Subject: Server cabinet with a fan-driven, water-cooled rear door

Hello,

We run data rooms that have no spare air conditioning. We need a 19-inch server cabinet whose rear door cools the servers' exhaust with chilled water and fans, and returns it at room temperature. We would take 1,000 a year.

Each cabinet holds 42 U of servers to EIA-310, 1,000 kg in all. Our slides reach 700 to 800 mm between rail faces. The servers give off 30 kW. Their exhaust is 15 K above a 24 °C room, at up to 55% humidity. Cooling must hold with any one fan stopped. Staff change a fan from the rear aisle with bare hands while the rest run, and a 12 mm finger must never reach a blade.

Water arrives at 12 °C, 80 l/min and 6 bar; the relief valve opens at 8 bar. You may use up 100 kPa. We can dose the water as you advise. Two hoses come up through the floor, 44 mm thick, with flat-sealing G 1 1/4 union nuts and a minimum bend radius of 200 mm. Power is one 230 V, 10 A cord with a C13 plug.

The rear door must open at least 100 degrees with the hoses on, so that staff reach the server cables. Filled, it may weigh 150 kg, the limit of our door lift. Both doors lock. One person must be able to take off the side covers without tools.

The plot is 700 mm wide and 1,500 mm deep, under a 2,200 mm ceiling. The cooler may take 350 mm of that depth. Empty and dry, the cabinet may weigh 400 kg, and we roll it into place. Empty, with its doors open, it must stand when tilted 10 degrees in any direction.

The maker is a sheet-metal works with a brazing furnace that takes work up to 900 mm long.

Regards,
Data room projects

---

**Heat, air and water**

The air flow comes first. 30 kW at 15 K needs 30,000 / (1.2 × 1,005 × 15) = 1.66 m³/s, or about 5,970 m³/h. The fans and their supply add up to 1.55 kW behind the coil, or 0.8 K, so the coil must take 31.55 kW and cool the air to 23.2 °C. The water carries about 5.3 kW/K at 80 l/min, so it warms by 6.0 K. With air going from 39 to 23.2 °C against water going from 12 to 18 °C, the mean difference is 15.6 K and the coil must pass about 2,020 W/K.

I compare copper hairpins in plate fins with flat aluminium tubes and folded fins, brazed. The coil hangs on a door, so I take aluminium for its weight. The price is that the water must carry 25% inhibited glycol, which the customer can dose. Each core has 21 tubes, 80 x 6 mm, and 22 fins of 0.15 mm foil, 24 mm high, with a leg every 1.1 mm. Two cores give 344 × 24 × 80 × 2 × 44 = 58 m² of fin. Overall, the duty asks 35 W/m²K of it. I expect plain fins to pass about 80 W/m²K, or 4,640 W/K, which leaves 3,580 W/K for the water's side to pass. The water's film is laminar. Seven channels a way, 3.4 mm wide, would pass about 1,050 W/m²K over 2.85 m² of wall, or 3,000 W/K, which is 16% short. So each tube has fourteen a way, 1.5 x 3 mm. They pass about 1,300 W/m²K over 4.0 m², or 5,200 W/K, and the coil as a whole passes 1 / (1/5,200 + 1/4,640) = 2,450 W/K, 21% more than it must. The site's supply needs a strainer of 0.5 mm mesh to keep them clear.

One tall core with 42 tubes on a 30 mm pitch would be over 1,260 mm high and would not enter the furnace. Two cores of 692 mm do; the lower one, with its longer pipe brazed in, is 802 mm. Two sleeves with O-rings join them.

All 42 tubes run in parallel, to save pressure. Water runs out through fourteen channels on the fan side, crosses over in the far header's caps, and returns through fourteen on the server side. The coldest water therefore meets the air that is leaving. Speed in the 34 mm ports is 1.5 m/s, a velocity head of 1.1 kPa. A dozen turns and some 9 kPa in the channels come to about 22 kPa, far below 100 kPa.

The headers are extruded 6063 with 5 mm walls. At 8 bar the slotted wall, spanning 38 mm, sees 0.8 × 38² / (2 × 5²) × 30/24 = 29 MPa without any help from the tubes. Even soft 6063 yields only at about 50 MPa.

At 55% humidity the room's dew point lies above 12 °C, so the coil will sweat. A drawn stainless tray with a drain lies in the sill. A deck under the plenum, with a welded 20 mm dam, keeps drips off the electrics.

**Fans that come out by hand**

The door's face is 424 mm wide. One column of five large fans would fit, but losing one asks 25% more of the others. Ten 172 mm fans in two columns ask 11% more: 663 m³/h each, against 928 m³/h free delivery.

Each fan hangs on a 1.5 mm plate with four captive M4 screws and a pull handle. A sheet-metal bay guides it, and a plug parts from its floating socket as it comes out. The plate is its own finger guard: hexagons 6.5 mm across on an 8 mm pitch, (6.5/8)² = 66% open. A wire guard on each fan's inlet protects a hand that reaches into an empty bay. At 10,000 a year, plates and bays are stamped. The door's threads are drawn collars 2.9 mm deep, about four pitches.

At full speed the cabinet takes 1,550 W, or 6.7 A at 230 V. One enclosed 2,000 W, 48 V supply and a controller board sit behind a locked hatch below the deck.

**A heavy door that has to swing**

A coil fixed to the cabinet would spare the hoses but block the server cables, so the coil swings with the door. Adding up the pieces gives about 110 kg filled. The coil stands inside a 185 mm deep adapter frame, which leaves some 70 mm of plenum before the fans.

The water ports go on the hinge side. There the farther port lies 147 mm from the pin and moves 2 × 147 × sin 60° = 255 mm when the door opens 120 degrees. On the latch side it would move about 900 mm. Short pipes leave height for the hoses to bend.

The inner corner of the casing swings on a 558 mm radius and reaches x = 262 mm from the centreline. The ledges that guide the latch rods reach 279 mm. The latch side's lip is therefore only 17 mm wide, with its edge at 283 mm. The hinge side has room for 42 mm.

Four hinges spread over 1,440 mm carry the door. Its weight pulls the top one with 1,080 × 290 / 1,440 = 217 N. A 35 x 4 mm bar backs the frame's lip, and a 12 x 4 mm bar backs the door's edge. A slotted stay stops the door at 120 degrees with a lever of 106 mm. A door whose edge moves at 0.5 m/s holds about 5 J. If the parts give 2 mm, that peaks near 5 kN, most of which reaches the top hinge.

The foam seal is squeezed from 10 to 7 mm and pushes back with about 4.9 m × 12 mm × 5 kPa = 290 N. One central latch would let the corners bow, so a lever drives two bevelled rods into the head and sill.

The open door also wants to tip an empty cabinet. At 120 degrees its centre lies about 400 mm to the hinge side, while the feet stand at 275 mm. Without ballast the cabinet's centre is some 90 mm inside the feet, and 10 degrees of tilt uses about 186 mm. I hang 93 kg of 35 mm steel plate under the base, with its weight biased away from the hinges. That leaves 160 mm against 137 mm. The adapter frame has feet of its own, and these are wound up for rolling.

**Frame and covers**

Posts, base, roof and adapter frame are 2 mm DC01, laser cut, folded, welded in jigs and powder coated. Galvanised rails stand 740 mm apart and hang on six folded depth members. At 1,000 kg each of the twelve M5 rail screws carries 818 N. Each member bends with 818 N × 115 mm, which is 30 MPa in its 60 mm section.

A single side cover would weigh about 17 kg. I split it into two of 8 kg, with a fixed strip between them. Each stands on pegs and is held by two slide latches. The front door is 71% open over its slotted field and folds back against the side.

**Assembly**

The cabinet is welded and coated, then gets its ballast, castors, feet and rails. The adapter frame is screwed on. The cores are brazed, leak-tested and linked. The door is welded and coated, then takes the hatch, electrics, coil and coil guard. It is hung standing open, where its screws can be reached; then the stay, which already hangs on the frame, is pinned to it and the latch rods go in. Fan modules, front door and side covers go on last. Fans, hinges, locks, screen, supply, castors and feet are bought.

**Check against the brief**

- Cooling 30 kW, also with one fan stopped: the coil has some 20% to spare on estimate, but the air flow isn't shown. The air resistance of coil, guards and plates has to be worked out and set against the fan's curve at 663 m³/h, then tested. A stopped fan has no shutter, so some room air returns through it; the other nine must move that too, or each bay needs a shutter.
- Water loss under 100 kPa: to be tested, expected well below. Pressure: the header wall holds 8 bar; the brazed joints are to be tested.
- Hoses and cord: the G 1 1/4 and C14 ends fit. The supply hose moves 181 mm at 120 degrees, and two 200 mm arcs then take 335 of the 374 mm between sill and pipe. Whether the other 39 mm hold its nut and stiff end has to be worked out with the buyer's hose, then tested. The hoses slide about 90 mm through the sill and need that slack under the floor.
- 42 U, rail faces 740 mm apart, within 700 to 800 mm: met. 1,000 kg: screws and members are lightly stressed; the welded frame is to be load-tested.
- Fan change by hand, and finger guards with 6.5 mm holes on the aisle side and 8.4 mm gaps over the blades on the inlet, against a 12 mm finger: met.
- Door opening: the stay allows 120 degrees; with the hoses on, to be tested. Slamming against the stay: to be tested.
- Door 110 kg of 150 kg, empty cabinet about 320 kg of 400 kg: met on estimate, to be weighed.
- Size: met, at 606 mm of 700 over the screw heads, 1,315 mm of 1,500 over the pull handles and front hinges, and 1,989 mm of 2,200 high. The cooler takes 295 mm of 350. The folded front door needs about 45 mm beside the cabinet.
- Tilt: on its feet, met on estimate by some 20 mm, which is thin; to be tested. On its castors: missed. A wheel that swivels inward stands 204 mm from the centreline, which leaves 89 mm against 137 mm, so the cabinet needs its doors shut, or it may topple. Before release it must get removable outriggers that stay on until its feet are down, and pass a 10-degree tilt test on its castors with them on and the doors open. Their reach to the sides and the rear, their gap over the floor and their fixing to the base have to be worked out.
- Locks and side covers: met, with a lock on each door and 8 kg covers on latches worked by hand; a cover's earth lead pulls off its tab by hand.

One weak spot can't stay, and until it is cured the cabinet misses its duty at 55% humidity: the tray stops beside the hose entry, so it misses the hinge-side header and the first 40 mm of fins, where only a leak-sensing cord lies. That header is the coldest and drips through the hose entry, where power cables may lie. The open door also carries the whole coil clear of the tray. Before release the door must get a drip pan that runs under all of the coil, drains into the tray and holds the water while the door is open, and the cold supply pipe below the pan must be lagged. Their layout has to be worked out. Above the return hose's thread there are 26 mm of plain pipe, of which the water probe takes 12, and the pan needs a fall and a seal round each pipe. The lagging has 10 mm between the two pipes, and less beside the return hose's nut. Longer pipes would make room but cost the water hoses some height, so this must be settled together with the test of their bend. Two more stay open. One supply feeds all ten fans, so the buyer must say whether cooling may stop with it; if not, a second is needed. The open hatch rests on the edge of its opening, which bears no more than a finger's push, so it must get a stop of its own. The model lacks the outriggers, the drip pan, the lagging and the hatch's stop.

design.py (build123d, millimetres) builds the pieces and their assembly, and ends with product, the parts list, where each made piece names the folder of its shop programs. Its other words: bodies: what moves as one, the first standing still; joins: how the copies of a body hold; joints: a tree, each at 0 in the pose drawn; stops: copies that meet at the end of a range; loops: pins that close a linkage; cables: drawn only; order: each copy with the way it comes from, and how far; show: about six seconds of the product at work; along: threaded on before the wire is fixed; carries: the load of its use; yearly: how many are made in a year; spec: the ratings, loads, sizes and flows of such a product; tools: tool points with their payload. Part 1 of 3:

FILE: design.py
"""42 U server cabinet with an active rear-door heat exchanger: ten hot-swap fans behind a water coil."""
from math import cos, hypot, radians, sin, sqrt, tan
from build123d import *

CUT, CENTRED = Mode.SUBTRACT, [(0, 0)]
LOW = (Align.CENTER, Align.CENTER, Align.MIN)
HEAVY, SKIN, THIN = 2, 1.5, 1.2                      # sheet gauges, bent at an inside radius of one thickness
DOOR_R = 6                                           # inside radius of the two doors' edges

# Cabinet. y = 0 is the adapter frame's face, on which the cooler door shuts.
HALF, HEIGHT, DEPTH, ADAPTER = 300, 1942, 980, 185
BOTTOM, BAND, POST_END = 44, 37, 48                  # floor clearance; height of base and roof; post's end face
TOP, MID, CENTRE, FRONT = BOTTOM + HEIGHT, BOTTOM + HEIGHT / 2, ADAPTER + DEPTH / 2, ADAPTER + DEPTH
CLEAR, SPAN, FLOOR = HEIGHT - 2 * BAND, DEPTH - 2 * BAND, BOTTOM + BAND
U, UNITS, U_HOLES, SQUARE, COLUMNS, OPENING = 44.45, 42, (6.35, 22.23, 38.1), 9.5, 465.1, 450      # rack 19, EIA-310
RAIL_X, RAIL_Y, RAIL_SCREW, MEMBERS = 254, 370, 32, (-780, 0, 780)
SEAM, STRIP_H, STRIP_SCREWS, STRIP_INSET = 2, 178, (-52, 52), 23
PANEL_W, PANEL_H, PANEL_D = SPAN - 2 * SEAM, (CLEAR - STRIP_H) / 2 - SEAM, 25
PANELS = (FLOOR, MID + STRIP_H / 2)                  # lower edges
PEGS, PEG_IN = (-300, 300), 14
CATCH_X, CATCH_Z, CATCH_W, CATCH_H, BOLT_IN = 424, 749, 40, 24, 13.5
CASTOR, WHEEL, TRAIL, FEET = (232, 407), 60, 28, [(-274, 44), (274, 44)]
LEVELLER, CORNER_T, STEM = (275, 471), 12, 90        # the cabinet's own feet, wound up
FOOT_NUT = 10                                        # the frame's feet lock above their weld nuts, and wind up for rolling
BALLAST, BALLAST_BAY, BALLAST_BAR, BALLAST_SCREWS = (570, 670, 35), (160, 550), (160, 950), (265, 305) # offsets the open door of an empty cabinet
CLINCH_M3, CLINCH_M5, CLINCH_M6 = 4.2, 6.4, 8.7      # holes for self-clinching nuts
FRAME_X, FRAME_SCREWS = 268, (-850, -330, 330, 850)  # adapter frame to posts
HINGE_LIP, LATCH_LIP, HEAD_LIP = 42, 17, 60          # the adapter frame's face
STIFFENER, STIFFENER_X = (35, 4, HEIGHT - 5), -277.5                                               # bar behind the hinges
SEAL, SEAL_X, SEAL_Z = (12, 10), (-266, 289), 935     # foam strip, squeezed from 10 to the gap of 7
BRUSH, BRUSH_Y, HOSES, HOSES_AT = (300, 60), -370, (80, 140), (-210, ADAPTER / 2)                  # cable entry in the roof, hose entry in the sill
TRAY, TRAY_T, TRAY_AT, STUB, STUB_L = (410, 130, 25), 1, (47, 92), 12, 24
FRONT_X, FRONT_HINGES, FRONT_LOCK = -275, (-700, 0, 700), -232
FRONT_PIN, FRONT_SWING = (-296, -35), 269.6                                                        # the front door folds back onto the side

# Cooler door
DOOR_H, LEFT, RIGHT, GAP, SHOULDER, FACE, FACE_X, FLANK_X = 1934, -290, 299, 7, -28, -84, 212, 242
DOOR_LINE = [(LEFT, -GAP), (LEFT, SHOULDER), (-FLANK_X, SHOULDER), (-FACE_X, FACE),
             (FACE_X, FACE), (FLANK_X, SHOULDER), (RIGHT, SHOULDER), (RIGHT, -GAP)]
HINGES, HINGE_H, PIN, SWING = [306 + 480 * i for i in range(4)], 52, (-296, -23), 120
LEAF_X, LEAF_SCREWS, KNUCKLE_Y, KNUCKLE_SCREWS = -286, (-16, 16), -14.5, (-6.5, 6.5)
CASE_H, CASE_L, CASE_R, CASE_Y, SHALLOW = 1802, -250, 230, 150, 26                                 # inside the coil's casing
CASE_X, CASE_W = (CASE_L + CASE_R) / 2, CASE_R - CASE_L
BACKING = (4, 12, CASE_H)                            # bar behind the hinge knuckles
BACKING_AT = (LEFT + SKIN + BACKING[0] / 2, -GAP - HEAVY - BACKING[1] / 2)
HANDLE_X, HANDLE_SCREWS = 257, (-30, -85)
THROW, ROD_W, ROD_T, ROD_TIP, ROD_TAIL, RAMP, LAND, LEDGE_X = 11.5, 12, 5, 929, 9, 30, 1, 278      # two-point latch
STAY_AT, STAY_PIN, STAY_W, PAD = Vector(-130, 25), Vector(-50, 35), 24, (50, 50, 6)                # door stay: pivot on the door, pin on the frame
STAY_L = round(((STAY_AT - Vector(PIN)).rotate(Axis.Z, -SWING) + Vector(PIN) - STAY_PIN).length, 1)
STAY_Z, PIVOT_L = MID + CASE_H / 2 + HEAVY + PAD[2], 6
HATCH_W, HATCH_H, HATCH_Z, HATCH_GAP, LOCK_X = 370, 251, 343, 1.5, 165
HATCH_PIN, LOCK_GRIP, TAB = (-174, FACE + 11), 30, 5                                               # TAB: plate of cams and stay
SCREEN, GLASS, SCREEN_HOLE, SCREEN_Z = (208, 142, 8), (170, 98), (180, 120), 1337
SCREEN_SCREWS = [(x, z) for x in (-97, 97) for z in (-50, 50)]
BADGE, BADGE_Z = (87, 46), 1942

# Fan modules, about the middle of a plate
BAYS = [(x, z) for z in (1778, 1538, 1138, 898, 658) for x in (-100, 100)]
PLATE_W, PLATE_H, FAN_UP, FAN_HUB, FAN_BORE = 182, 210, 10, 80, 149
FAN_D, FAN_T, FAN_LIP = 172, 51, 4
THUMBS = [(x, z) for z in (92.5, -92.5) for x in (-77, 77)]
STUDS = [(x, FAN_UP) for x in (-81, 81)]             # 172 mm fan: two holes 162 apart
GRIPS, GRIP_D, GRIP_BEND, GRIP_LEG, GRIP_DROOP, GRIP_TAP = [(x, -92.5) for x in (-42, 42)], 6, 9, 9, 60, 6
MESH, MESH_PITCH, MESH_R = 6.5, 8, 74.5
BAY_W, BAY_LOW, BAY_HIGH, BAY_D, PLUG_Z, PLUG_IN, COLLAR = 175, -101, 97.5, 54, -89, 36, 1.4

# Coil: two brazed cores, one above the other; each tube runs out on the fan side and back on the server side
COIL_Y, CORE_D, TUBES, TUBE_PITCH, TUBE_T, TUBE_WALL, TUBE_IN = 80, 80, 21, 30, 6, 1.5, 7
FIN_T, FIN_PITCH, FIN_COUNT, FIN_H = 0.15, 1.1, 344, TUBE_PITCH - TUBE_T
HEADER, HEADER_WALL, HEADER_R, DIVIDER, SLOT_PLAY, CAP = (50, 92, 660), 5, 2, 6, 0.1, (50, 104, 16)
SHIM, COIL_GAP = 1.6, 2                              # the welded casing's scatter is taken up here
COIL_X, HEADER_X, CORE_H = CASE_X - SHIM / 2, (CASE_W - SHIM - CAP[0]) / 2, HEADER[2] + 2 * CAP[2]
TUBE_L = 2 * (HEADER_X + TUBE_IN) - HEADER[0]
TUBE_PORT, TUBE_PORTS = (1.5, TUBE_T - 2 * TUBE_WALL), [(s * (4.05 + 2.5 * i), 0) for s in (-1, 1) for i in range(14)]      # narrow, for the water's laminar film
TUBE_Z = [TUBE_PITCH * (i - (TUBES - 1) / 2) for i in range(TUBES)]
CHAMBER = (HEADER[0] - 2 * HEADER_WALL, (HEADER[1] - DIVIDER) / 2 - HEADER_WALL)
CHAMBERS = [(0, s * (CHAMBER[1] + DIVIDER) / 2) for s in (-1, 1)]
PORTS, BORE, SOCKET, SOCKET_DEEP, LEAD_IN, PIPE_D, PIPES = [(0, -26), (0, 26)], 34, 40, 10, 1.2, 42, (110, 50)      # short pipes leave the hoses room to bend
CROSSWAY, CROSSWAY_AT, DRAIN_AT, CAP_TAP, VALVE_D = (24, 70, 7), (5, 0), (-14, 22), 12, 8
G114, G114_PITCH, G114_L = 41.91, 2.309, 20          # G 1 1/4, flat sealing
SPIGOT, SLEEVE_L, SLEEVE_BORE, RING_Z, GROOVE_D, GROOVE_W = SOCKET - 0.1, 19.6, 32, 5, 36, 3.4
CORES = [MID + CASE_H / 2 - COIL_GAP - CORE_H * k for k in (1.5, 0.5)]
COIL_FOOT = CORES[0] - CORE_H / 2
DECK = COIL_FOOT - COIL_GAP
COIL_SCREWS = [z + s * (CORE_H - CAP[2]) / 2 for z in CORES for s in (-1, 1)]
GUARD_Y, GUARD_SCREWS = 138, (640, 1800)
DAM_Y, DAM_H, CLIP_Z = 20, 20, COIL_FOOT - 14        # dam on the deck; the water probe's clip

# Electrics, behind the hatch
BOARD_Y, PANEL_SCREWS, PANEL_SCREW_Y = 2, (180, 470), 15
SUPPLY, SUPPLY_AT, SUPPLY_HOLES = (127, 295, 41), (-115, 343), [(x, z) for x in (-45, 45) for z in (-120, 120)]
BOARD, BOARD_AT, BOARD_HOLES, STANDOFF = (190, 110, 2.4), (65, 390), [(x, z) for x in (-89, 89) for z in (-49, 49)], 10
FAN_JACKS = [(-72 + 16 * i, 42) for i in range(10)]
JACKS = {"supply": (-82, 0), "screen": (-45, -46), "air out": (-25, -46), "air in": (-8, -46), "water": (9, -46),
         "leak": (26, -46), "valve": (46, -46)}
INLET_AT, EARTHS, WARM_PROBE, COOL_PROBE, GROMMET_AT, GROMMET_D = (-115, 165), [(-70, 165), (-30, 165)], (190, 490), (150, -15), (0, -25), 40
OUTLET_AT, OUTLET_D, BOND_AT, LEAK_AT = (-210, 165), 20, (-270, 120), (-75, 92)
PANEL_BACK, TIES = BOARD_Y + HEAVY, [(x, z) for x in (-210, -160) for z in (128, 140)]


def beside(points, gap):
    """The line that runs gap to the left of the given one."""
    points = [Vector(p) for p in points]
    left = [Vector(0, 0, 1).cross(b - a).normalized() for a, b in zip(points, points[1:])]
    return [p + (m + n) * gap / (1 + m.dot(n)) for p, m, n in zip(points, left[:1] + left, left + left[-1:])]


def fold(t, plane, points, length, r=0):
    """Adds a folded sheet that lies left of a line, centred on the plane."""
    with BuildSketch(plane.offset(-length / 2)) as section:
        with BuildLine():
            FilletPolyline(*beside(points, t / 2), radius=(r or t) + t / 2)
        trace(line_width=t)
    extrude(section.sketch, amount=length, dir=plane.z_dir)


def channel(t, plane, width, depth, length, r=0):
    fold(t, plane, [(-width / 2, depth), (-width / 2, 0), (width / 2, 0), (width / 2, depth)], length, r)


def pan(t, w, h, depth, r=0):
    """Adds a sheet with four flanges and relieved corners."""
    relief = 2 * (r or t) + 3 * t
    channel(t, Plane.XZ, w, depth, h - relief, r)
    channel(t, Plane.YZ, h, depth, w - relief, r)


def block(x, y, z, mode=Mode.ADD):
    with Locations((sum(x) / 2, sum(y) / 2, sum(z) / 2)):
        Box(abs(x[1] - x[0]), abs(y[1] - y[0]), abs(z[1] - z[0]), mode=mode)


def post(d, z, places=CENTRED, plane=Plane.XY, mode=Mode.ADD):
    """Round bosses from z[0] to z[1] over a plane."""
    with Locations(plane.offset(sum(z) / 2)), Locations(*places):
        Cylinder(d / 2, abs(z[1] - z[0]), mode=mode)


def holes(plane, d, places, reach=3):
    post(d, (-reach, reach), places, plane, CUT)


def windows(plane, w, h, places, reach=3):
    with Locations(plane), Locations(*places):
        Box(w, h, 2 * reach, mode=CUT)


def turned(*profile):
    """Adds a body of revolution about z from (radius, z) points."""
    with BuildSketch(Plane.XZ) as section:
        Polygon(*profile, align=None)
    revolve(section.sketch, Axis.Z)


def hexagon(flats, z, mode=Mode.ADD):
    with BuildSketch(Plane.XY.offset(z[0])) as section:
        RegularPolygon(flats / 2, 6, major_radius=False)
    extrude(section.sketch, amount=z[1] - z[0], mode=mode)


def across(y):
    """The plane at y, with x to the right and z up."""
    return Plane.XZ.offset(-y)


def door_plan(*rear):
    """The inside of the door shell seen from above, closed by the rear points."""
    with BuildSketch() as plan:
        with BuildLine():
            line = beside([(LEFT, -GAP - HEAVY), *DOOR_LINE[1:-1], (RIGHT, -GAP - HEAVY)], SKIN)
            FilletPolyline(*line, radius=[DOOR_R + SKIN * hollow for hollow in (0, 1, 0, 0, 1, 0)])
            Polyline(line[-1], *rear, line[0])
        make_face()
    return plan.sketch


# ---- Cabinet

def end_pan():
    pan(HEAVY, 2 * HALF, DEPTH, BAND)
    for s in (-1, 1):
        block((s * HALF, s * (HALF - HEAVY)), (-DEPTH / 2, DEPTH / 2), (2.5 * HEAVY, BAND))


def four(x, y):
    return [(i * x, j * y) for j in (-1, 1) for i in (-1, 1)]


def make_base():
    with BuildPart() as base:
        end_pan()
        holes(Plane.XY, 14, four(*CASTOR) + four(*LEVELLER))
        holes(Plane.XY, 5, four(HALF - PEG_IN, PEGS[1]))
        holes(Plane.XY, 9, four(*BALLAST_SCREWS))
    return base.part


def make_roof():
    with BuildPart() as roof:
        end_pan()
        windows(Plane.XY, *BRUSH, [(0, BRUSH_Y)])
    return roof.part


def make_corner_plate():
    with BuildPart() as plate:
        block((5, 95), (5, 110), (-CORNER_T / 2, CORNER_T / 2))
        fillet(plate.edges().filter_by(Axis.Z), 5)
        holes(Plane.XY, 12, [(HALF - x, DEPTH / 2 - y) for x, y in (CASTOR, LEVELLER)], CORNER_T)
    return plate.part


def make_ballast():
    """Hangs under the base, with most of its weight on the side away from the hinges"""
    with BuildPart() as ballast:
        Box(*BALLAST, align=LOW)
        Box(*BALLAST_BAR, BALLAST[2], align=(Align.MIN, Align.CENTER, Align.MIN))
        windows(Plane.XY, 2 * BALLAST_BAY[0], BALLAST_BAY[1], [(-BALLAST[0] / 2, 0)], BALLAST[2])
        fillet(ballast.edges().filter_by(Axis.Z), 10)
        holes(Plane.XY.offset(BALLAST[2]), 8, four(*BALLAST_SCREWS), 18)
    return ballast.part


def make_post():
    """One shape for all four corners."""
    with BuildPart() as upright:
        fold(HEAVY, Plane.XY, [(POST_END, BAND), (0, BAND), (0, 0), (POST_END, 0)], CLEAR)
        holes(across(0), CLINCH_M6, [(HALF - FRAME_X, z) for z in FRAME_SCREWS])
        holes(across(0), 7, [(HALF + LEAF_X, z + dz) for z in FRONT_HINGES for dz in LEAF_SCREWS])
        windows(across(BAND), 4, 16, [(BOLT_IN, s * (z + CATCH_Z - MID)) for z in PANELS for s in (-1, 1)])
    return upright.part


def make_depth_member():
    with BuildPart() as member:
        channel(HEAVY, Plane.YZ, 60, 19, SPAN)
        holes(Plane.XY, CLINCH_M5, [(s * (RAIL_Y - RAIL_SCREW), 0) for s in (-1, 1)])
    return member.part


def make_rail():
    with BuildPart() as rail:
        fold(HEAVY, Plane.XY, [(0, 55), (0, 0), (RAIL_X - OPENING / 2, 0)], CLEAR)
        windows(across(0), SQUARE, SQUARE, [(RAIL_X - COLUMNS / 2, U * (i - UNITS / 2) + z) for i in range(UNITS) for z in U_HOLES])
        holes(Plane.YZ, 5.5, [(RAIL_SCREW, z) for z in MEMBERS])
    return rail.part


def make_strip_lug():
    with BuildPart() as lug:
        fold(HEAVY, Plane.XY, [(0, 36), (0, 0), (20, 0)], 140)
        holes(Plane.YZ, CLINCH_M5, [(STRIP_INSET, z) for z in STRIP_SCREWS])
    return lug.part


def make_middle_strip():
    with BuildPart() as strip:
        channel(THIN, Plane.YZ, STRIP_H, PANEL_D, PANEL_W)
        holes(Plane.XY, 5.5, four(SPAN / 2 - STRIP_INSET, STRIP_SCREWS[1]))
        holes(across(STRIP_H / 2), 5, [(x, PEG_IN) for x in PEGS])
    return strip.part


def make_side_panel():
    with BuildPart() as panel:
        pan(THIN, PANEL_W, PANEL_H, PANEL_D)
        windows(Plane.XY, CATCH_W, CATCH_H, [(s * CATCH_X, CATCH_Z - PANEL_H / 2) for s in (-1, 1)], THIN)
        windows(Plane.YZ, 16, 7, [(CATCH_Z - PANEL_H / 2, BOLT_IN)], PANEL_W)
        holes(across(-PANEL_H / 2), 6, [(x, PEG_IN) for x in PEGS])
    return panel.part


def make_front_door():
    """Perforated, hinged and locked"""
    width = -LEFT - FRONT_X
    with BuildPart() as door:
        pan(SKIN, width, DOOR_H, -SHOULDER - GAP, DOOR_R)
        holes(Plane.XY, 16.2, [(FRONT_LOCK - FRONT_X - width / 2, 0)])
        holes(Plane.YZ.offset(width / 2), 5.5, [(z + dz, KNUCKLE_Y - SHOULDER) for z in FRONT_HINGES for dz in KNUCKLE_SCREWS])
        windows(Plane.XY, 11.5, 200, [(15 * i, 215 * (j + 0.5)) for i in range(-14, 15) for j in range(-4, 4)])
    return door.part


# ---- Adapter frame

def make_latch_side(lip=LATCH_LIP, hinges=()):
    with BuildPart() as side:
        fold(HEAVY, Plane.XY, [(POST_END, ADAPTER), (0, ADAPTER), (0, 0), (lip, 0)], HEIGHT)
        holes(across(ADAPTER), 6.6, [(HALF - FRAME_X, z) for z in FRAME_SCREWS])
        if hinges:
            holes(across(0), 6.6, [(HALF + LEAF_X, z + dz - MID) for z in hinges for dz in LEAF_SCREWS])
    return side.part


def make_hinge_side():
    return make_latch_side(HINGE_LIP, HINGES)


def make_hinge_stiffener():
    with BuildPart() as bar:
        Box(*STIFFENER)
        holes(across(0), 7, [(LEAF_X - STIFFENER_X, z + dz - MID) for z in HINGES for dz in LEAF_SCREWS])
    return bar.part


def cross_member(up):
    """Head or sill; its front flange is the catch of a latch rod."""
    line = [(0, up * HEAD_LIP), (0, 0), (ADAPTER, 0), (ADAPTER, up * BAND)]
    fold(HEAVY, Plane.YZ, line[::up], 2 * (HALF - HEAVY))
    for s, lip in ((-1, HINGE_LIP), (1, LATCH_LIP)):
        block((s * HALF, s * (HALF - lip)), (0, 2.5 * HEAVY), (-HEAD_LIP, HEAD_LIP), CUT)
        block((s * HALF, s * (HALF - POST_END)), (ADAPTER - 2.5 * HEAVY, ADAPTER), (-BAND, BAND), CUT)


def make_head():
    with BuildPart() as head:
        cross_member(-1)
        windows(across(0), 96, 24, [(-97, -HEAD_LIP)])      # the stay passes here, below the seal
    return head.part


def make_sill():
    with BuildPart() as sill:
        cross_member(1)
        holes(Plane.XY, 14.8, FEET)
        holes(Plane.XY, 4, [BOND_AT])
        holes(Plane.XY, STUB + 6, [TRAY_AT])
        windows(Plane.XY, *HOSES, [HOSES_AT])
    return sill.part


def make_stay_bracket():
    """Leads the stay's pull into the head"""
    depth, length = TOP - HEAVY - STAY_Z - PIVOT_L - PAD[2], ADAPTER - 3 * HEAVY
    with BuildPart() as bracket:
        channel(HEAVY, Plane.XZ, PAD[0] + 5 * HEAVY, depth, length)
        windows(Plane.YZ, 5, 5, [(-length / 2, depth)], PAD[0])
        holes(Plane.XY, 8, [(0, STAY_PIN.Y - HEAVY - length / 2)])
    return bracket.part


def make_stay_pad():
    with BuildPart() as pad:
        Box(*PAD, align=LOW)
        fillet(pad.edges().filter_by(Axis.Z), 5)
        holes(Plane.XY, 6, CENTRED, PAD[2])
    return pad.part


def make_door_stay():
    """The end of its slot stops the open door, 106 mm from the hinge line"""
    with BuildPart() as stay:
        with BuildSketch():
            SlotCenterPoint((STAY_L / 2, 0), (0, 0), STAY_W)
            Circle(4.15, mode=CUT)
            SlotCenterPoint((STAY_L / 2 + 35, 0), (STAY_L - 0.25, 0), 8.5, mode=CUT)
        extrude(amount=TAB)
    return stay.part


def tray_form(inset, height):
    """The tray's outside, or its inside at an inset of one thickness."""
    with BuildPart() as form:
        with BuildSketch(Plane.XY.offset(inset)):
            RectangleRounded(TRAY[0] - 2 * inset, TRAY[1] - 2 * inset, 25 - inset)
        extrude(amount=height - inset)
        fillet(form.faces().sort_by(Axis.Z)[0].edges(), 6 - inset)
    return form.part


def make_drip_tray():
    with BuildPart() as tray:
        add(tray_form(0, TRAY[2]))
        add(tray_form(TRAY_T, TRAY[2]), mode=CUT)
        holes(Plane.XY, STUB, CENTRED)
    return tray.part


def make_drain_stub():
    with BuildPart() as stub:
        turned((STUB / 2 - 1, 0), (STUB / 2, 0), (STUB / 2, STUB_L), (STUB / 2 - 1, STUB_L))
    return stub.part

# ---- Cooler door

def make_door_shell():
    with BuildPart() as shell:
        fold(SKIN, Plane.XY, DOOR_LINE, DOOR_H, DOOR_R)
        face, bays = across(FACE), [(x, z - MID) for x, z in BAYS]
        middles = [(x, z + (BAY_LOW + BAY_HIGH) / 2) for x, z in bays]
        windows(face, BAY_W - 1, 160, middles)
        windows(face, 138, BAY_HIGH - BAY_LOW - 1, middles)
        threads = [(x + dx, z + dz) for x, z in bays for dx, dz in THUMBS]
        post(4 + SKIN, (-SKIN - COLLAR, -SKIN), threads, face)      # drawn collars, tapped M4, four pitches deep, for screws done up by hand
        holes(face, 4, threads)
        windows(face, HATCH_W + 2 * HATCH_GAP, HATCH_H + 2 * HATCH_GAP, [(0, HATCH_Z - MID)])
        windows(face, *SCREEN_HOLE, [(0, SCREEN_Z - MID)])
        holes(face, 4.5, [(x, z + SCREEN_Z - MID) for x, z in SCREEN_SCREWS])
        holes(across(SHOULDER), 11, [(HANDLE_X, 0)])
        holes(across(SHOULDER), 4.5, [(HANDLE_X, z) for z in HANDLE_SCREWS])
        holes(Plane.YZ.offset(LEFT), 5.5, [(KNUCKLE_Y, z + dz - MID) for z in HINGES for dz in KNUCKLE_SCREWS])
    return shell.part


def door_cap(up, reach):
    """Closes an end of the shell, meets the seal, and guides a latch rod in its ledge"""
    ledge, outer = -up * ((DOOR_H - CASE_H) / 2 - HEAVY), RIGHT - SKIN
    line = [(reach, ledge), (-GAP, ledge), (-GAP, 0), (FACE, 0)]
    fold(HEAVY, Plane.YZ, line[::up], 2 * HALF)
    plan = door_plan((outer, CASE_Y), (LEFT + SKIN, CASE_Y))
    extrude(plan, amount=100, both=True, mode=Mode.INTERSECT)
    low = (ledge - up * 5, ledge + up * 3)
    block((-HALF, CASE_L - HEAVY), (SHOULDER, CASE_Y), low, CUT)
    block((LEDGE_X, HALF), (SHOULDER, CASE_Y), low, CUT)
    block((CASE_R + HEAVY, HALF), (14, CASE_Y), low, CUT)
    windows(Plane.XY.offset(ledge), ROD_W + 0.6, ROD_T + 0.5, [(HANDLE_X - up * THROW, HEAVY + ROD_T / 2 - 0.25)])
    return Plane.XY.offset(ledge)

def make_top_cap():
    with BuildPart() as cap:
        lid = door_cap(1, CASE_Y)
        holes(lid, 20, [(COIL_X - HEADER_X, COIL_Y + y) for _, y in CHAMBERS])      # for the bleed valves
        holes(lid, 8, [STAY_AT])
    return cap.part


def make_bottom_cap():
    with BuildPart() as cap:
        door_cap(-1, 14)
    return cap.part


def stile(line, wall, tongue):
    """Stiffens an edge of the door, meets the seal, and forms a wall of the coil's casing"""
    fold(HEAVY, Plane.XY, line, CASE_H)
    block(tongue, (-GAP - HEAVY, -GAP), (-CASE_H / 2 - 4.5, CASE_H / 2 + 4.5))      # carries the seal's land on to the caps
    block((wall - 5, wall + 5), (SHALLOW, CASE_Y), (-CASE_H / 2, DECK - MID - 15), CUT)
    side = Plane.YZ.offset(wall)
    holes(side, 7, [(COIL_Y, z - MID) for z in COIL_SCREWS])
    holes(side, 5.5, [(PANEL_SCREW_Y, z - MID) for z in PANEL_SCREWS])
    holes(side, 3.3, [(GUARD_Y, z - MID) for z in GUARD_SCREWS])


def make_hinge_stile():
    with BuildPart() as part:
        stile([(CASE_L - HEAVY, CASE_Y), (CASE_L - HEAVY, -GAP), (LEFT + SKIN, -GAP)], CASE_L, (LEFT + SKIN, CASE_L - 4 * HEAVY))
    return part.part


def make_latch_stile():
    with BuildPart() as part:
        stile([(RIGHT - SKIN, -GAP), (CASE_R + HEAVY, -GAP), (CASE_R + HEAVY, CASE_Y)], CASE_R, (LEDGE_X + 0.5, RIGHT - SKIN))
        holes(across(-GAP), 11, [(HANDLE_X, z) for z in (0, *HANDLE_SCREWS)])
    return part.part


def make_door_stiffener():
    """Stitch welded to the hinge stile between the knuckles, whose screws clamp the shell's edge against it"""
    with BuildPart() as bar:
        Box(*BACKING)
        holes(Plane.YZ, 5.8, [(KNUCKLE_Y - BACKING_AT[1], z + dz - MID) for z in HINGES for dz in KNUCKLE_SCREWS])
    return bar.part


def make_deck():
    """Floor of the plenum between coil and fans"""
    back, edge, pipe = -GAP - HEAVY, COIL_Y - CORE_D / 2 + 4, CASE_L + CAP[0] + 4
    with BuildPart() as deck:
        extrude(door_plan((CASE_R, back), (CASE_R, edge), (pipe, edge), (pipe, edge - 13), (CASE_L, edge - 13), (CASE_L, back)),
                amount=HEAVY, dir=(0, 0, -1))
        block((-HALF, LEFT + SKIN + BACKING[0] + HEAVY), (SHOULDER, 0), (-HEAVY, 0), CUT)      # clears the door stiffener
        holes(Plane.XY, GROMMET_D, [GROMMET_AT])
        holes(Plane.XY, 5.5, [COOL_PROBE])
        windows(Plane.XY, 5, 40, [(SUPPLY_AT[0] + 11 * i, -25) for i in range(-6, 7)])      # the fans draw the supply's heat through these
    return deck.part


def make_deck_dam():
    """Stands between the coil and the deck's openings, and keeps drips out of the electrics"""
    with BuildPart() as dam:
        Box(CASE_W, DAM_H, HEAVY, align=LOW)
    return dam.part


def make_fan_bay():
    """Guides a module on four sides and carries its socket"""
    middle = (BAY_LOW + BAY_HIGH) / 2
    with BuildPart() as bay:
        pan(THIN, BAY_W + 2 * THIN, BAY_HIGH - BAY_LOW + 2 * THIN, BAY_D + THIN - SKIN)
        holes(Plane.XY, FAN_BORE + 3, [(0, FAN_UP - middle)])
        windows(Plane.XY, 20.2, 10.2, [(0, PLUG_Z - middle)], THIN)
    return bay.part


def make_coil_guard():
    height = 2 * CORE_H
    with BuildPart() as guard:
        channel(SKIN, Plane.XZ, CASE_W + 2 * (HEAVY + SKIN), 26, height)
        windows(Plane.XY, 75, 83.5, [(77 * (i + 0.5), 85.5 * (j + 0.5)) for i in range(-3, 3) for j in range(-8, 8)], SKIN)
        holes(Plane.YZ, 4.8, [(z - COIL_FOOT - CORE_H, CASE_Y + 2 * SKIN - GUARD_Y) for z in GUARD_SCREWS], CASE_W)
    return guard.part


def make_electrics_panel():
    low, high = MID - CASE_H / 2, DECK - HEAVY - 0.5
    with BuildPart() as panel:
        fold(HEAVY, Plane.XY.offset((low + high) / 2), [(CASE_L, SHALLOW), (CASE_L, BOARD_Y), (CASE_R, BOARD_Y), (CASE_R, SHALLOW)], high - low)
        web = across(BOARD_Y)
        holes(Plane.YZ, CLINCH_M5, [(PANEL_SCREW_Y, z) for z in PANEL_SCREWS], CASE_W)
        holes(web, 4.5, [(SUPPLY_AT[0] + x, SUPPLY_AT[1] + z) for x, z in SUPPLY_HOLES])
        holes(web, 4.2, [(BOARD_AT[0] + x, BOARD_AT[1] + z) for x, z in BOARD_HOLES])
        holes(web, CLINCH_M3, [(INLET_AT[0] + x, INLET_AT[1]) for x in (-20, 20)])
        holes(web, 4, EARTHS)
        holes(web, 5.5, [WARM_PROBE])
        holes(web, 5, TIES)      # ties grip the mains cord and the leads that cross the hinge
        windows(web, 28, 20, [INLET_AT])
        windows(web, 5, 60, [(x, INLET_AT[1]) for x in range(40, 170, 12)])      # the supply's cooling air
        holes(web, OUTLET_D, [OUTLET_AT])
    return panel.part


def make_drip_hood():
    """Keeps the coil's drips off the mains plug"""
    with BuildPart() as hood:
        fold(THIN, Plane.YZ, [(0, 15), (0, 0), (70, -70 * tan(radians(10)))], 70)
    return hood.part


def make_badge():
    with BuildPart() as badge:
        with BuildSketch():
            Ellipse(BADGE[0] / 2, BADGE[1] / 2)
        extrude(amount=SKIN)
    return badge.part


def make_hatch():
    with BuildPart() as hatch:
        channel(SKIN, Plane.YZ, HATCH_H, 20, HATCH_W)
        holes(Plane.XY, 16.2, [(LOCK_X, 0)])
        holes(Plane.XZ, 6.3, [(HATCH_PIN[0], HATCH_PIN[1] - FACE)], HATCH_H)
    return hatch.part


def make_hatch_lug():
    """Hidden hinge"""
    with BuildPart() as lug:
        block((-18, 18), (0, 20), (-PAD[2], 0))
        fillet(lug.edges().filter_by(Axis.Z).group_by(Axis.Y)[-1], 5)
        holes(Plane.XY, 5, [(0, HATCH_PIN[1] - FACE - SKIN)], PAD[2])
    return lug.part


def make_hatch_keeper():
    """The hatch shuts on one leg and the cam turns behind the other"""
    with BuildPart() as keeper:
        fold(HEAVY, Plane.XY, [(-22, 0), (0, 0), (0, LOCK_GRIP - SKIN - 0.6)], 60)
    return keeper.part


def make_lock_cam():
    with BuildPart() as cam:
        with BuildSketch():
            SlotCenterPoint((17, 0), (34, 0), 22)
            Rectangle(8.3, 8.3, mode=CUT)
        extrude(amount=TAB)
    return cam.part


def make_latch_cam():
    crank = THROW * sqrt(2)
    with BuildPart() as cam:
        with BuildSketch():
            SlotCenterToCenter(2 * crank, 14)
            Circle(11)
            Rectangle(8.3, 8.3, mode=CUT)
        extrude(amount=TAB)
        holes(Plane.XY, 5, [(-crank, 0), (crank, 0)], TAB)
    return cam.part


def make_latch_rod():
    """Its bevelled tip draws the door onto the seal"""
    tip = ROD_TIP - THROW
    with BuildPart() as rod:
        with BuildSketch(Plane.YZ):
            Polygon((0, -ROD_TAIL), (ROD_T, -ROD_TAIL), (ROD_T, tip), (ROD_T - LAND, tip), (0, tip - (ROD_T - LAND) / tan(radians(RAMP))), align=None)
        extrude(amount=ROD_W / 2, dir=(1, 0, 0), both=True)
        holes(Plane.XZ, 6.1, CENTRED, ROD_T)
    return rod.part


# ---- Fan module

def make_fan_plate():
    mesh = [(MESH_PITCH * (i + j % 2 / 2), MESH_PITCH * sqrt(3) / 2 * j) for j in range(-12, 13) for i in range(-12, 12)]
    mesh = [(y, x + FAN_UP) for x, y in mesh if hypot(x, y) < MESH_R]
    with BuildPart() as plate:
        with BuildSketch():
            Rectangle(PLATE_W, PLATE_H)
            with Locations(*[p for p in mesh if min(hypot(p[0] - x, p[1] - z) for x, z in STUDS) > 9]):
                RegularPolygon(MESH / 2, 6, major_radius=False, mode=CUT)      # a honeycomb, 66% open
            for d, places in ((5.6, THUMBS), (3.4, GRIPS), (4, STUDS)):
                with Locations(*places):
                    Circle(d / 2, mode=CUT)
        extrude(amount=SKIN)
    return plate.part


def make_pull_handle():
    """A rod whose grip droops below its feet."""
    half, droop = GRIPS[1][0], radians(GRIP_DROOP)
    knee = GRIP_LEG + GRIP_BEND * sin(droop) / (1 + cos(droop))
    reach = knee - GRIP_LEG + GRIP_BEND + 1
    side = [(0, 0), (0, knee), (-reach * sin(droop), knee + reach * cos(droop))]
    with BuildPart() as handle:
        with BuildLine():
            FilletPolyline(*[(-half, *p) for p in side], *[(half, *p) for p in side[::-1]], radius=GRIP_BEND)
        with BuildSketch():
            with Locations((-half, 0)):
                Circle(GRIP_D / 2)
        sweep()
        holes(Plane.XY, 3, [(-half, 0), (half, 0)], GRIP_TAP)
    return handle.part


def make_plug_bracket():
    floor = BAY_LOW + 1 - GRIPS[0][1]
    with BuildPart() as bracket:
        fold(THIN, Plane.YZ, [(8, 0), (floor, 0), (floor, -PLUG_IN), (14, -PLUG_IN)], 98)
        windows(Plane.XY.offset(-PLUG_IN), 24, 40, [(-37, 0), (37, 0)], PLUG_IN - 12)      # room for the screwdriver
        holes(Plane.XY, 3.4, [(x, 0) for x, _ in GRIPS], THIN)
        windows(Plane.XY.offset(-PLUG_IN), 20.2, 10.2, [(0, PLUG_Z - GRIPS[0][1])], THIN)
    return bracket.part


# ---- Coil

def make_tube():
    with BuildPart() as tube:
        with BuildSketch(Plane.YZ):
            SlotOverall(CORE_D, TUBE_T)
            with Locations(*TUBE_PORTS):
                Rectangle(*TUBE_PORT, mode=CUT)      # the die leaves corners of R0.4
        extrude(amount=TUBE_L / 2, both=True)
    return tube.part


def make_fin():
    wave = [(FIN_PITCH * i, z) for i in range(FIN_COUNT) for z in (FIN_T / 2, FIN_H - FIN_T / 2)[::(-1) ** i]]
    wave[0], wave[-1] = (0, 0), (wave[-1][0], 0)
    with BuildPart() as fin:
        with BuildSketch(Plane.XZ):
            Polygon(*beside(wave, -FIN_T / 2), *beside(wave, FIN_T / 2)[::-1], align=None)
        extrude(amount=CORE_D, dir=(0, 1, 0))
    return fin.part


def make_header():
    with BuildPart() as header:
        with BuildSketch():
            RectangleRounded(*HEADER[:2], HEADER_R)
            with Locations(*CHAMBERS):
                RectangleRounded(*CHAMBER, HEADER_R, mode=CUT)
        extrude(amount=HEADER[2] / 2, both=True)
        with BuildSketch(Plane.YZ.offset(HEADER[0] / 2)):
            with Locations(*[(0, z) for z in TUBE_Z]):
                SlotOverall(CORE_D + SLOT_PLAY, TUBE_T + SLOT_PLAY)
        extrude(amount=-TUBE_IN, mode=CUT)
    return header.part


def make_core_plate():
    with BuildPart() as plate:
        channel(SKIN, Plane.YZ, CORE_D, (CORE_H - TUBE_PITCH * TUBES - FIN_H) / 2, 2 * HEADER_X - CAP[0] - 0.4)
    return plate.part


def header_cap(crossway=False, valves=()):
    """Lies on a header at z = 0; its side is tapped for the casing's screw."""
    Box(*CAP, align=LOW)
    for d, depth in ((6, CAP_TAP), (5, CAP_TAP + 2)):
        holes(Plane.YZ.offset(-CAP[0] / 2), d, [(0, CAP[2] / 2)], depth)
    if crossway:
        with BuildSketch(Plane.XY) as pocket:
            with Locations(CROSSWAY_AT):
                RectangleRounded(*CROSSWAY)
        extrude(pocket.sketch, amount=SOCKET_DEEP, mode=CUT)
    if valves:
        holes(Plane.XY, VALVE_D, valves, CAP[2])


def make_port_cap():
    with BuildPart() as cap:
        header_cap()
        holes(Plane.XY, BORE, PORTS, CAP[2])
        holes(Plane.XY.offset(CAP[2]), SOCKET, PORTS, SOCKET_DEEP)
        with Locations(Plane.XY.offset(CAP[2] - LEAD_IN)), Locations(*PORTS):
            Cone(SOCKET / 2, SOCKET / 2 + LEAD_IN * tan(radians(30)), LEAD_IN, align=LOW, mode=CUT)      # leads an O-ring in
    return cap.part


def make_vent_cap():
    with BuildPart() as cap:
        header_cap(valves=CHAMBERS)
    return cap.part


def make_turning_cap():
    with BuildPart() as cap:
        header_cap(crossway=True)
    return cap.part


def make_drain_cap():
    with BuildPart() as cap:
        header_cap(crossway=True, valves=[DRAIN_AT])
    return cap.part


def make_supply_pipe(length=PIPES[0]):
    """From the spigot, which is brazed into the cap, to the G 1 1/4 thread."""
    spigot, r = SPIGOT / 2, G114 / 2
    with BuildPart() as pipe:
        turned((BORE / 2, -SOCKET_DEEP), (spigot - 0.5, -SOCKET_DEEP), (spigot, 0.5 - SOCKET_DEEP), (spigot, 0), (PIPE_D / 2, 0),
               (PIPE_D / 2, length - G114_L - 4), (r, length - G114_L - 4), (r, length - 1.6), (r - 1.6, length), (BORE / 2, length))
    return pipe.part


def make_return_pipe():
    return make_supply_pipe(PIPES[1])


def make_sleeve():
    """Links the two cores' chambers, on two O-rings."""
    r, end = SPIGOT / 2, SLEEVE_L / 2
    with BuildPart() as sleeve:
        turned((SLEEVE_BORE / 2, -end), (r - 0.5, -end), (r, 1 - end), (r, end - 1), (r - 0.5, end), (SLEEVE_BORE / 2, end))
        for z in (-RING_Z, RING_Z):
            with BuildSketch(Plane.XY.offset(z)):
                Circle(SOCKET / 2)
                Circle(GROOVE_D / 2, mode=CUT)
            extrude(amount=GROOVE_W / 2, both=True, mode=CUT)
    return sleeve.part


def make_controller():
    with BuildPart() as board:
        Box(*BOARD, align=LOW)
        holes(Plane.XY, 3.2, BOARD_HOLES)
    return board.part


# ---- Bought parts

def make_screw(d, length, head, high):
    with BuildPart() as screw:
        turned((0, -length), (d / 2, -length), (d / 2, 0), (head / 2, 0), (head / 2, high / 4), (head / 4, high), (0, high))
    return screw.part


def make_shoulder_screw(d, length, shoulder, high):
    with BuildPart() as screw:
        r, head = shoulder / 2, shoulder / 2 + 2
        turned((0, -length), (d / 2, -length), (d / 2, 0), (r, 0), (r, PIVOT_L), (head, PIVOT_L), (head, PIVOT_L + high), (0, PIVOT_L + high))
    return screw.part


def make_nut(d, flats, high):
    with BuildPart() as nut:
        hexagon(flats, (0, high))
        holes(Plane.XY, d, CENTRED, high)
    return nut.part


def make_clinch_nut(d, shank, body, high):
    with BuildPart() as nut:
        turned((d / 2, -0.9), (shank / 2, -0.9), (shank / 2, 0), (body / 2, 0), (body / 2, high), (d / 2, high))
    return nut.part


def make_pin(d, length, bore=0):
    with BuildPart() as pin:
        turned((bore / 2, 0), (d / 2, 0), (d / 2, length), (bore / 2, length))
    return pin.part


def make_o_ring():
    with BuildPart() as ring:
        Torus(GROOVE_D / 2 + 1.25, 1.25)
    return ring.part


def make_foot(pad, high):
    with BuildPart() as foot:
        r = pad / 2
        turned((0, 0), (r - 2, 0), (r, 2), (r, high - 3), (r - 3, high), (0.7 * r, high), (0.7 * r, 1.5 * high), (6, 1.5 * high), (6, STEM), (0, STEM))
        hexagon(17, (1.5 * high, 1.5 * high + 10))
        hexagon(6, (STEM - 6, STEM), CUT)
    return foot.part


def make_castor_fork():
    crown = FLOOR - HEAVY - CORNER_T
    with BuildPart() as fork:
        turned((0, WHEEL + 2), (21, WHEEL + 2), (21, crown), (6, crown), (6, crown + 14), (0, crown + 14))
        with BuildSketch(Plane.YZ.offset(-15.5), Plane.YZ.offset(13)):
            Polygon((-TRAIL - 9, WHEEL / 2 - 7), (-TRAIL + 7, WHEEL / 2 - 7), (13, WHEEL + 3), (-TRAIL + 4, WHEEL + 3), align=None)
        extrude(amount=2.5, dir=(1, 0, 0))
        post(8, (-15.5, 15.5), [(-TRAIL, WHEEL / 2)], Plane.YZ)
    return fork.part


def make_castor_wheel():
    with BuildPart() as wheel:
        Cylinder(WHEEL / 2, 25)
        chamfer(wheel.edges().filter_by(GeomType.CIRCLE), 3)
        Hole(4.1)
    return wheel.part


def make_hinge_leaf(pin, back):
    """The frame's half, about the pin."""
    with BuildPart() as leaf:
        block((-back, 19), (-pin[1] - GAP + 0.5, -pin[1]), (-HINGE_H / 2, HINGE_H / 2))
        for s in (-1, 1):
            block((-back, 5), (0, -pin[1]), (s * 13, s * HINGE_H / 2))
            post(10, (s * 13, s * HINGE_H / 2))
        post(5, (-13, 13))
        holes(across(-pin[1]), 6, [(LEAF_X - pin[0], z) for z in LEAF_SCREWS], GAP)
    return leaf.part


def make_hinge_knuckle(pin):
    with BuildPart() as knuckle:
        block((-6.5, LEFT - pin[0]), (-5, KNUCKLE_Y - pin[1] + 4.5), (-13, 12.7))
        fillet(knuckle.edges().filter_by(Axis.Z).group_by(Axis.X)[0], 4)
        holes(Plane.XY, 5.1, CENTRED, HINGE_H)
        holes(Plane.YZ.offset(LEFT - pin[0]), 5, [(KNUCKLE_Y - pin[1], z) for z in KNUCKLE_SCREWS], 8)
    return knuckle.part


def make_escutcheon():
    with BuildPart() as plate:
        with BuildSketch():
            with Locations((0, -47)):
                RectangleRounded(20, 112, 6)
        extrude(amount=7)
        holes(Plane.XY, 10.2, CENTRED, 7)
        holes(Plane.XY, 4, [(0, z) for z in HANDLE_SCREWS], 6)
    return plate.part


def spindle(d, grip, rotation=0):
    """Runs from z = 0 to a square of 8, tapped M5, grip behind it."""
    post(d, (-grip, 0))
    end = -grip - TAB + 0.2
    with Locations((0, 0, end)):
        Box(8, 8, TAB - 0.2, rotation=(0, 0, rotation), align=LOW)
    holes(Plane.XY.offset(end), 5, CENTRED, 10)


def make_lever():
    with BuildPart() as lever:
        with BuildSketch(Plane.XY.offset(7)):
            with Locations((0, -42)):
                SlotOverall(100, 16, rotation=90)
        extrude(amount=7)
        chamfer(lever.faces().sort_by(Axis.Z)[-1].edges(), 1.5)
        post(10, (0, 7))
        spindle(10, HEAVY - TAB - SHOULDER, 45)
        holes(Plane.XY.offset(14), 12, [(0, -69)], 4)
    return lever.part


def make_lock_barrel():
    with BuildPart() as barrel:
        with BuildSketch():
            RectangleRounded(22, 26, 6)
        extrude(amount=3)
        post(16, (1 - LOCK_GRIP, 0))
        holes(Plane.XY, 12.1, CENTRED, LOCK_GRIP)
        holes(Plane.XY.offset(3), 14.2, CENTRED, 2)
    return barrel.part


def make_lock_plug():
    with BuildPart() as plug:
        turned((0, 0), (6, 0), (6, 1), (7, 1), (7, 3), (0, 3))
        spindle(12, LOCK_GRIP)
        windows(Plane.XY.offset(3), 1.6, 8, CENTRED)
    return plug.part

def make_panel_latch():
    w, h = CATCH_W / 2, CATCH_H / 2
    with BuildPart() as latch:
        block((-w - 2, w + 2), (-h - 2, h + 2), (-1, 0))
        block((-w, w), (-h, h), (0, BOLT_IN))
        block((-w - 0.5, w + 0.5), (-6, 6), (THIN, 3))
        block((0, 35), (-7.5, 7.5), (BOLT_IN - 1.5, BOLT_IN + 1.5))
        block((1.4 - w, w - 1.4), (1.4 - h, h - 1.4), (-1, BOLT_IN - 1.5), CUT)
        windows(Plane.XY, 0.6, 2 * CATCH_H, [(s * (w - 1.7), 0) for s in (-1, 1)], BOLT_IN - 1.5)      # frees the barbed ends
    return latch.part


def make_fan_frame():
    r, bore, hub = FAN_D / 2, FAN_BORE / 2, FAN_HUB / 2
    with BuildPart() as frame:
        turned((bore + 2, 0), (r, 0), (r, -FAN_LIP), (bore + 2, -FAN_LIP), (bore + 2, FAN_LIP - FAN_T), (r, FAN_LIP - FAN_T),
               (r, -FAN_T), (bore, -FAN_T), (bore, -FAN_LIP / 2))
        with PolarLocations((bore + hub) / 2, 13, start_angle=90), Locations((0, 0, -8)):
            Box(bore - hub + 2, 2, 16, rotation=(-35, 0, 0))      # guide vanes
        holes(Plane.XY, FAN_HUB, CENTRED, FAN_T)
        holes(Plane.XY, 4.5, [(x, 0) for x, _ in STUDS], FAN_T)
    return frame.part


def make_fan_motor():
    with BuildPart() as motor:
        turned((0, -1), (FAN_HUB / 2, -1), (FAN_HUB / 2, -16), (6, -16), (6, -36), (0, -36))
    return motor.part


def make_fan_rotor():
    with BuildPart() as rotor:
        with PolarLocations(52, 9), Locations((0, 0, -33)):
            Box(34, 2, 44, rotation=(52, 0, 0))
        post(FAN_HUB - 2, (-49, -17))
        holes(Plane.XY, 12.2, CENTRED, 37)
    return rotor.part


def make_fan_guard():
    """On the inlet, against fingers and leads when a module is out"""
    with BuildPart() as guard:
        with BuildSketch():
            for r in range(69, 10, -10):
                Circle(r + 0.8)
                Circle(r - 0.8, mode=CUT)
            with PolarLocations(0, 2, 45, 180):
                Rectangle(FAN_D - 2, 2)
        extrude(amount=-1.6)
    return guard.part

def snap_tail():
    """The part of a connector that snaps into a window of 20 x 10, from its flange at z = 0."""
    block((-8, 8), (-5, 5), (0, 10))
    with BuildSketch(Plane.XZ) as ears:
        Polygon((8, 10), (8, 9), (9.2, 9), (9.2, 0.3), (10, 0.3), (10, THIN), (10.5, THIN), (10, 5), (10, 10), align=None)
        mirror(about=Plane.YZ)
    extrude(ears.sketch, amount=3, both=True)


def make_fan_plug():
    with BuildPart() as plug:
        block((-7, 7), (-3, 3), (-15, -3))
        chamfer(plug.faces().sort_by(Axis.Z)[0].edges(), 1.5)
        block((-13, 13), (-7, 7), (-3, 0))
        snap_tail()
    return plug.part


def make_fan_socket():
    with BuildPart() as socket:
        block((-13, 13), (-7, 7), (-13, 0))
        block((-7.2, 7.2), (-3.2, 3.2), (-13, -2), CUT)
        chamfer(socket.faces().sort_by(Axis.Z)[0].inner_wires()[0].edges(), 2)
        snap_tail()
    return socket.part


def make_ferrule():
    with BuildPart() as ferrule:
        turned((2.1, 0.1), (2.8, 0.1), (2.8, SKIN), (4, SKIN), (4, 10), (2.1, 10))
    return ferrule.part


def make_thumb_screw():
    with BuildPart() as screw:
        turned((0, -4.2), (2, -4.2), (2, 10), (4.2, 10), (4.2, 3), (5.5, 3), (5.5, 12), (4.5, 13), (0, 13))
    return screw.part


def make_screen_case():
    with BuildPart() as case:
        with BuildSketch():
            RectangleRounded(*SCREEN[:2], 3)
        extrude(amount=SCREEN[2])
        block((1 - SCREEN_HOLE[0] / 2, SCREEN_HOLE[0] / 2 - 1), (1 - SCREEN_HOLE[1] / 2, SCREEN_HOLE[1] / 2 - 1), (-30, 0))
        windows(Plane.XY.offset(SCREEN[2]), *GLASS, CENTRED, 2)
        holes(Plane.XY, 4, SCREEN_SCREWS, 6)
    return case.part


def make_slab(w, h, t, tapped=()):
    with BuildPart() as slab:
        Box(w, h, t, align=LOW)
        if tapped:
            holes(Plane.XY, 4, tapped, 6)
    return slab.part


def make_inlet():
    """IEC 60320 C14."""
    with BuildPart() as inlet:
        block((-25, 25), (-11, 11), (0, 3))
        block((-13.7, 13.7), (-9.7, 9.7), (-18, 0))
        with BuildSketch(Plane.XY.offset(3)):
            Rectangle(24.25, 16.3)
            chamfer(vertices().group_by(Axis.Y)[-1], 4.5)
        extrude(amount=-18, mode=CUT)
        for x, y, tip in ((-7, -2, -3), (7, -2, -3), (0, 2, 0)):
            block((x - 1, x + 1), (y - 2, y + 2), (-25, tip))
        holes(Plane.XY, 3.4, [(-20, 0), (20, 0)])
    return inlet.part


def make_inlet_boot():
    with BuildPart() as boot:
        block((-15.2, 15.2), (-11.2, 11.2), (-32, -4))
        block((-13, 13), (-9.2, 9.2), (-30, 0), CUT)      # stretches 5% over the inlet's body
        windows(Plane.XY.offset(-32), 20, 8, CENTRED)
    return boot.part


def make_earth_tab():
    with BuildPart() as tab:
        channel(0.8, Plane.XZ, 24, 11, 6.3)
        block((-9, 9), (-8, 8), (0, 0.8))
    return tab.part


def make_plug_in(d, length, flats, high, tip):
    """A valve or probe that screws in at z = 0."""
    with BuildPart() as part:
        post(d, (-length, 0))
        hexagon(flats, (0, high))
        post(4, (high, high + tip))
    return part.part


def make_pipe_probe():
    with BuildPart() as probe:
        post(PIPE_D + 1.6, (0, 12))
        block((PIPE_D / 2, PIPE_D / 2 + 8), (-4, 4), (0, 12))
        holes(Plane.XY, PIPE_D, CENTRED, 12)
    return probe.part


def make_grommet(d):
    with BuildPart() as grommet:
        r = d / 2
        turned((r - 3, 2), (r + 2, 2), (r + 2, 0), (r, 0), (r, -HEAVY), (r + 1, -HEAVY), (r - 1, -5), (r - 3, -5))
    return grommet.part


def make_brush(w, h):
    with BuildPart() as brush:
        Box(w + 20, h + 20, 3, align=LOW)
        block((0.5 - w / 2, w / 2 - 0.5), (0.5 - h / 2, h / 2 - 0.5), (-5, 0))
    return brush.part


# ---- Places

def at(x, y, z, way=(0, 0, 1)):
    return Plane((x, y, z), z_dir=way).location


def on_face(x, z, out=0, y=FACE):
    """On the door's face: x to the right, y up, z toward the aisle."""
    return Location((x, y - out, z), (90, 0, 0))


def corners(z):
    return [Location((0, CENTRE, z), turn) for turn in ((0, 0, 0), (0, 180, 0), (180, 0, 0), (0, 0, 180))]


X, Y, Z, BACK_X, BACK_Y, DOWN = (1, 0, 0), (0, 1, 0), (0, 0, 1), (-1, 0, 0), (0, -1, 0), (0, 0, -1)
OVER = Rot(180, 0, 0)
SIDES = [Location((0, CENTRE, 0), (0, 0, turn)) for turn in (0, 180)]
WALLS = [side * Plane.YZ.offset(-HALF).location for side in SIDES]
MODULES = [on_face(*bay) for bay in BAYS]
HUNG, FRONT_HUNG = [Pos(0, 0, z) for z in HINGES], [Location((0, FRONT, MID + z), (0, 0, 180)) for z in FRONT_HINGES]
LOCKS = [on_face(LOCK_X, HATCH_Z), Location((FRONT_LOCK, FRONT - SHOULDER, MID), (90, 180, 0))]
HANDLE = on_face(HANDLE_X, MID, y=SHOULDER)
RODS = [Location((HANDLE_X - s * THROW, HEAVY, MID + s * THROW), (0, 90 - 90 * s, 0)) for s in (1, -1)]
LUGS = [Location((HATCH_PIN[0], FACE + SKIN, HATCH_Z + z), (0, turn, 0)) for z, turn in ((-HATCH_H / 2, 0), (HATCH_H / 2 + 1, 180))]
CORE_AT = [Pos(COIL_X, COIL_Y, z) for z in CORES]
HEADERS = [core * Rot(0, 0, turn) * Pos(-HEADER_X, 0, 0) for core in CORE_AT for turn in (0, 180)]
CAPS = [header * Rot(turn, 0, 0) * Pos(0, 0, HEADER[2] / 2) for header in HEADERS for turn in (180, 0)]
PIPE_AT = [at(COIL_X - HEADER_X, COIL_Y + y, COIL_FOOT, DOWN) for _, y in PORTS]
LINKS = [Pos(COIL_X - HEADER_X, COIL_Y + y, COIL_FOOT + CORE_H) for _, y in PORTS]
CASE_SIDES = ((CASE_L - HEAVY, BACK_X), (CASE_R + HEAVY, X))
BOARD_ON = on_face(*BOARD_AT, STANDOFF, PANEL_BACK)
CASTORS = [(x, CENTRE + y) for x, y in four(*CASTOR)]
INLET_ON = on_face(*INLET_AT, y=PANEL_BACK) * Rot(0, 180, 0)
STUDS_ON = [*(on_face(*p, y=PANEL_BACK) for p in EARTHS), Pos(*BOND_AT, BOTTOM)]
PROBES = [at(WARM_PROBE[0], PANEL_BACK, WARM_PROBE[1], Y), Pos(*COOL_PROBE, DECK)]
STAY_ON = Plane(STAY_AT + (0, 0, STAY_Z), STAY_PIN - STAY_AT, Z).location
TABS = {"Deck-1": at(-30, -60, DECK - HEAVY, DOWN), "Hatch-1": at(-140, FACE + SKIN, HATCH_Z - 90, Y), "Base-1": Pos(-200, ADAPTER + 25, FLOOR),
        "Roof-1": at(200, FRONT - 25, TOP - HEAVY, DOWN), "Front door-1": at(250, FRONT - SHOULDER - SKIN, TOP - 100, BACK_Y)}
for k, wall in enumerate(WALLS, 1):
    TABS |= {f"Depth member-{3 * k - 2 + i}": wall * Pos(0, MID + z, HALF - RAIL_X - HEAVY) * OVER for i, z in enumerate(MEMBERS)}
    TABS |= {name: wall * Pos(250, MID + z + rise, THIN) for name, z, rise in zip((f"Side panel-{2 * k - 1}", f"Middle strip-{k}", f"Side panel-{2 * k}"), MEMBERS, (90, 0, 90))}

if __name__ == "__main__":
    m4, m5, m6 = make_screw(4, 6, 8, 3.1), make_screw(5, 8, 9.5, 2.75), make_screw(6, 8, 10.5, 3.3)
    m3x8, m5x12, m6x10, m6x12 = make_screw(3, 8, 5.6, 2.4), make_screw(5, 12, 9.5, 2.75), make_screw(6, 10, 10.5, 3.3), make_screw(6, 12, 10.5, 3.3)
    m8, tapping_screw, shoulder_screw, stay_pin = make_screw(8, 16, 14, 4.4), make_screw(4.2, 9.5, 8, 3.5), make_shoulder_screw(5, 5, 6, 3), make_shoulder_screw(6, 8, 8, 4)
    m3_clinch, nylon_nut, m5_nut, shim, earth_tab = make_clinch_nut(3, CLINCH_M3, 6.3, 1.5), make_nut(4, 7, 5), make_nut(5, 8, 2.5), make_pin(12, SHIM, 6.4), make_earth_tab()
    m4_nut, m12_nut, m5_clinch, m6_clinch = make_nut(4, 7, 3.2), make_nut(12, 18, 6), make_clinch_nut(5, CLINCH_M5, 8.7, 2), make_clinch_nut(6, CLINCH_M6, 11, 4)
    corner_plate, upright, member, rail, strip_lug = make_corner_plate(), make_post(), make_depth_member(), make_rail(), make_strip_lug()
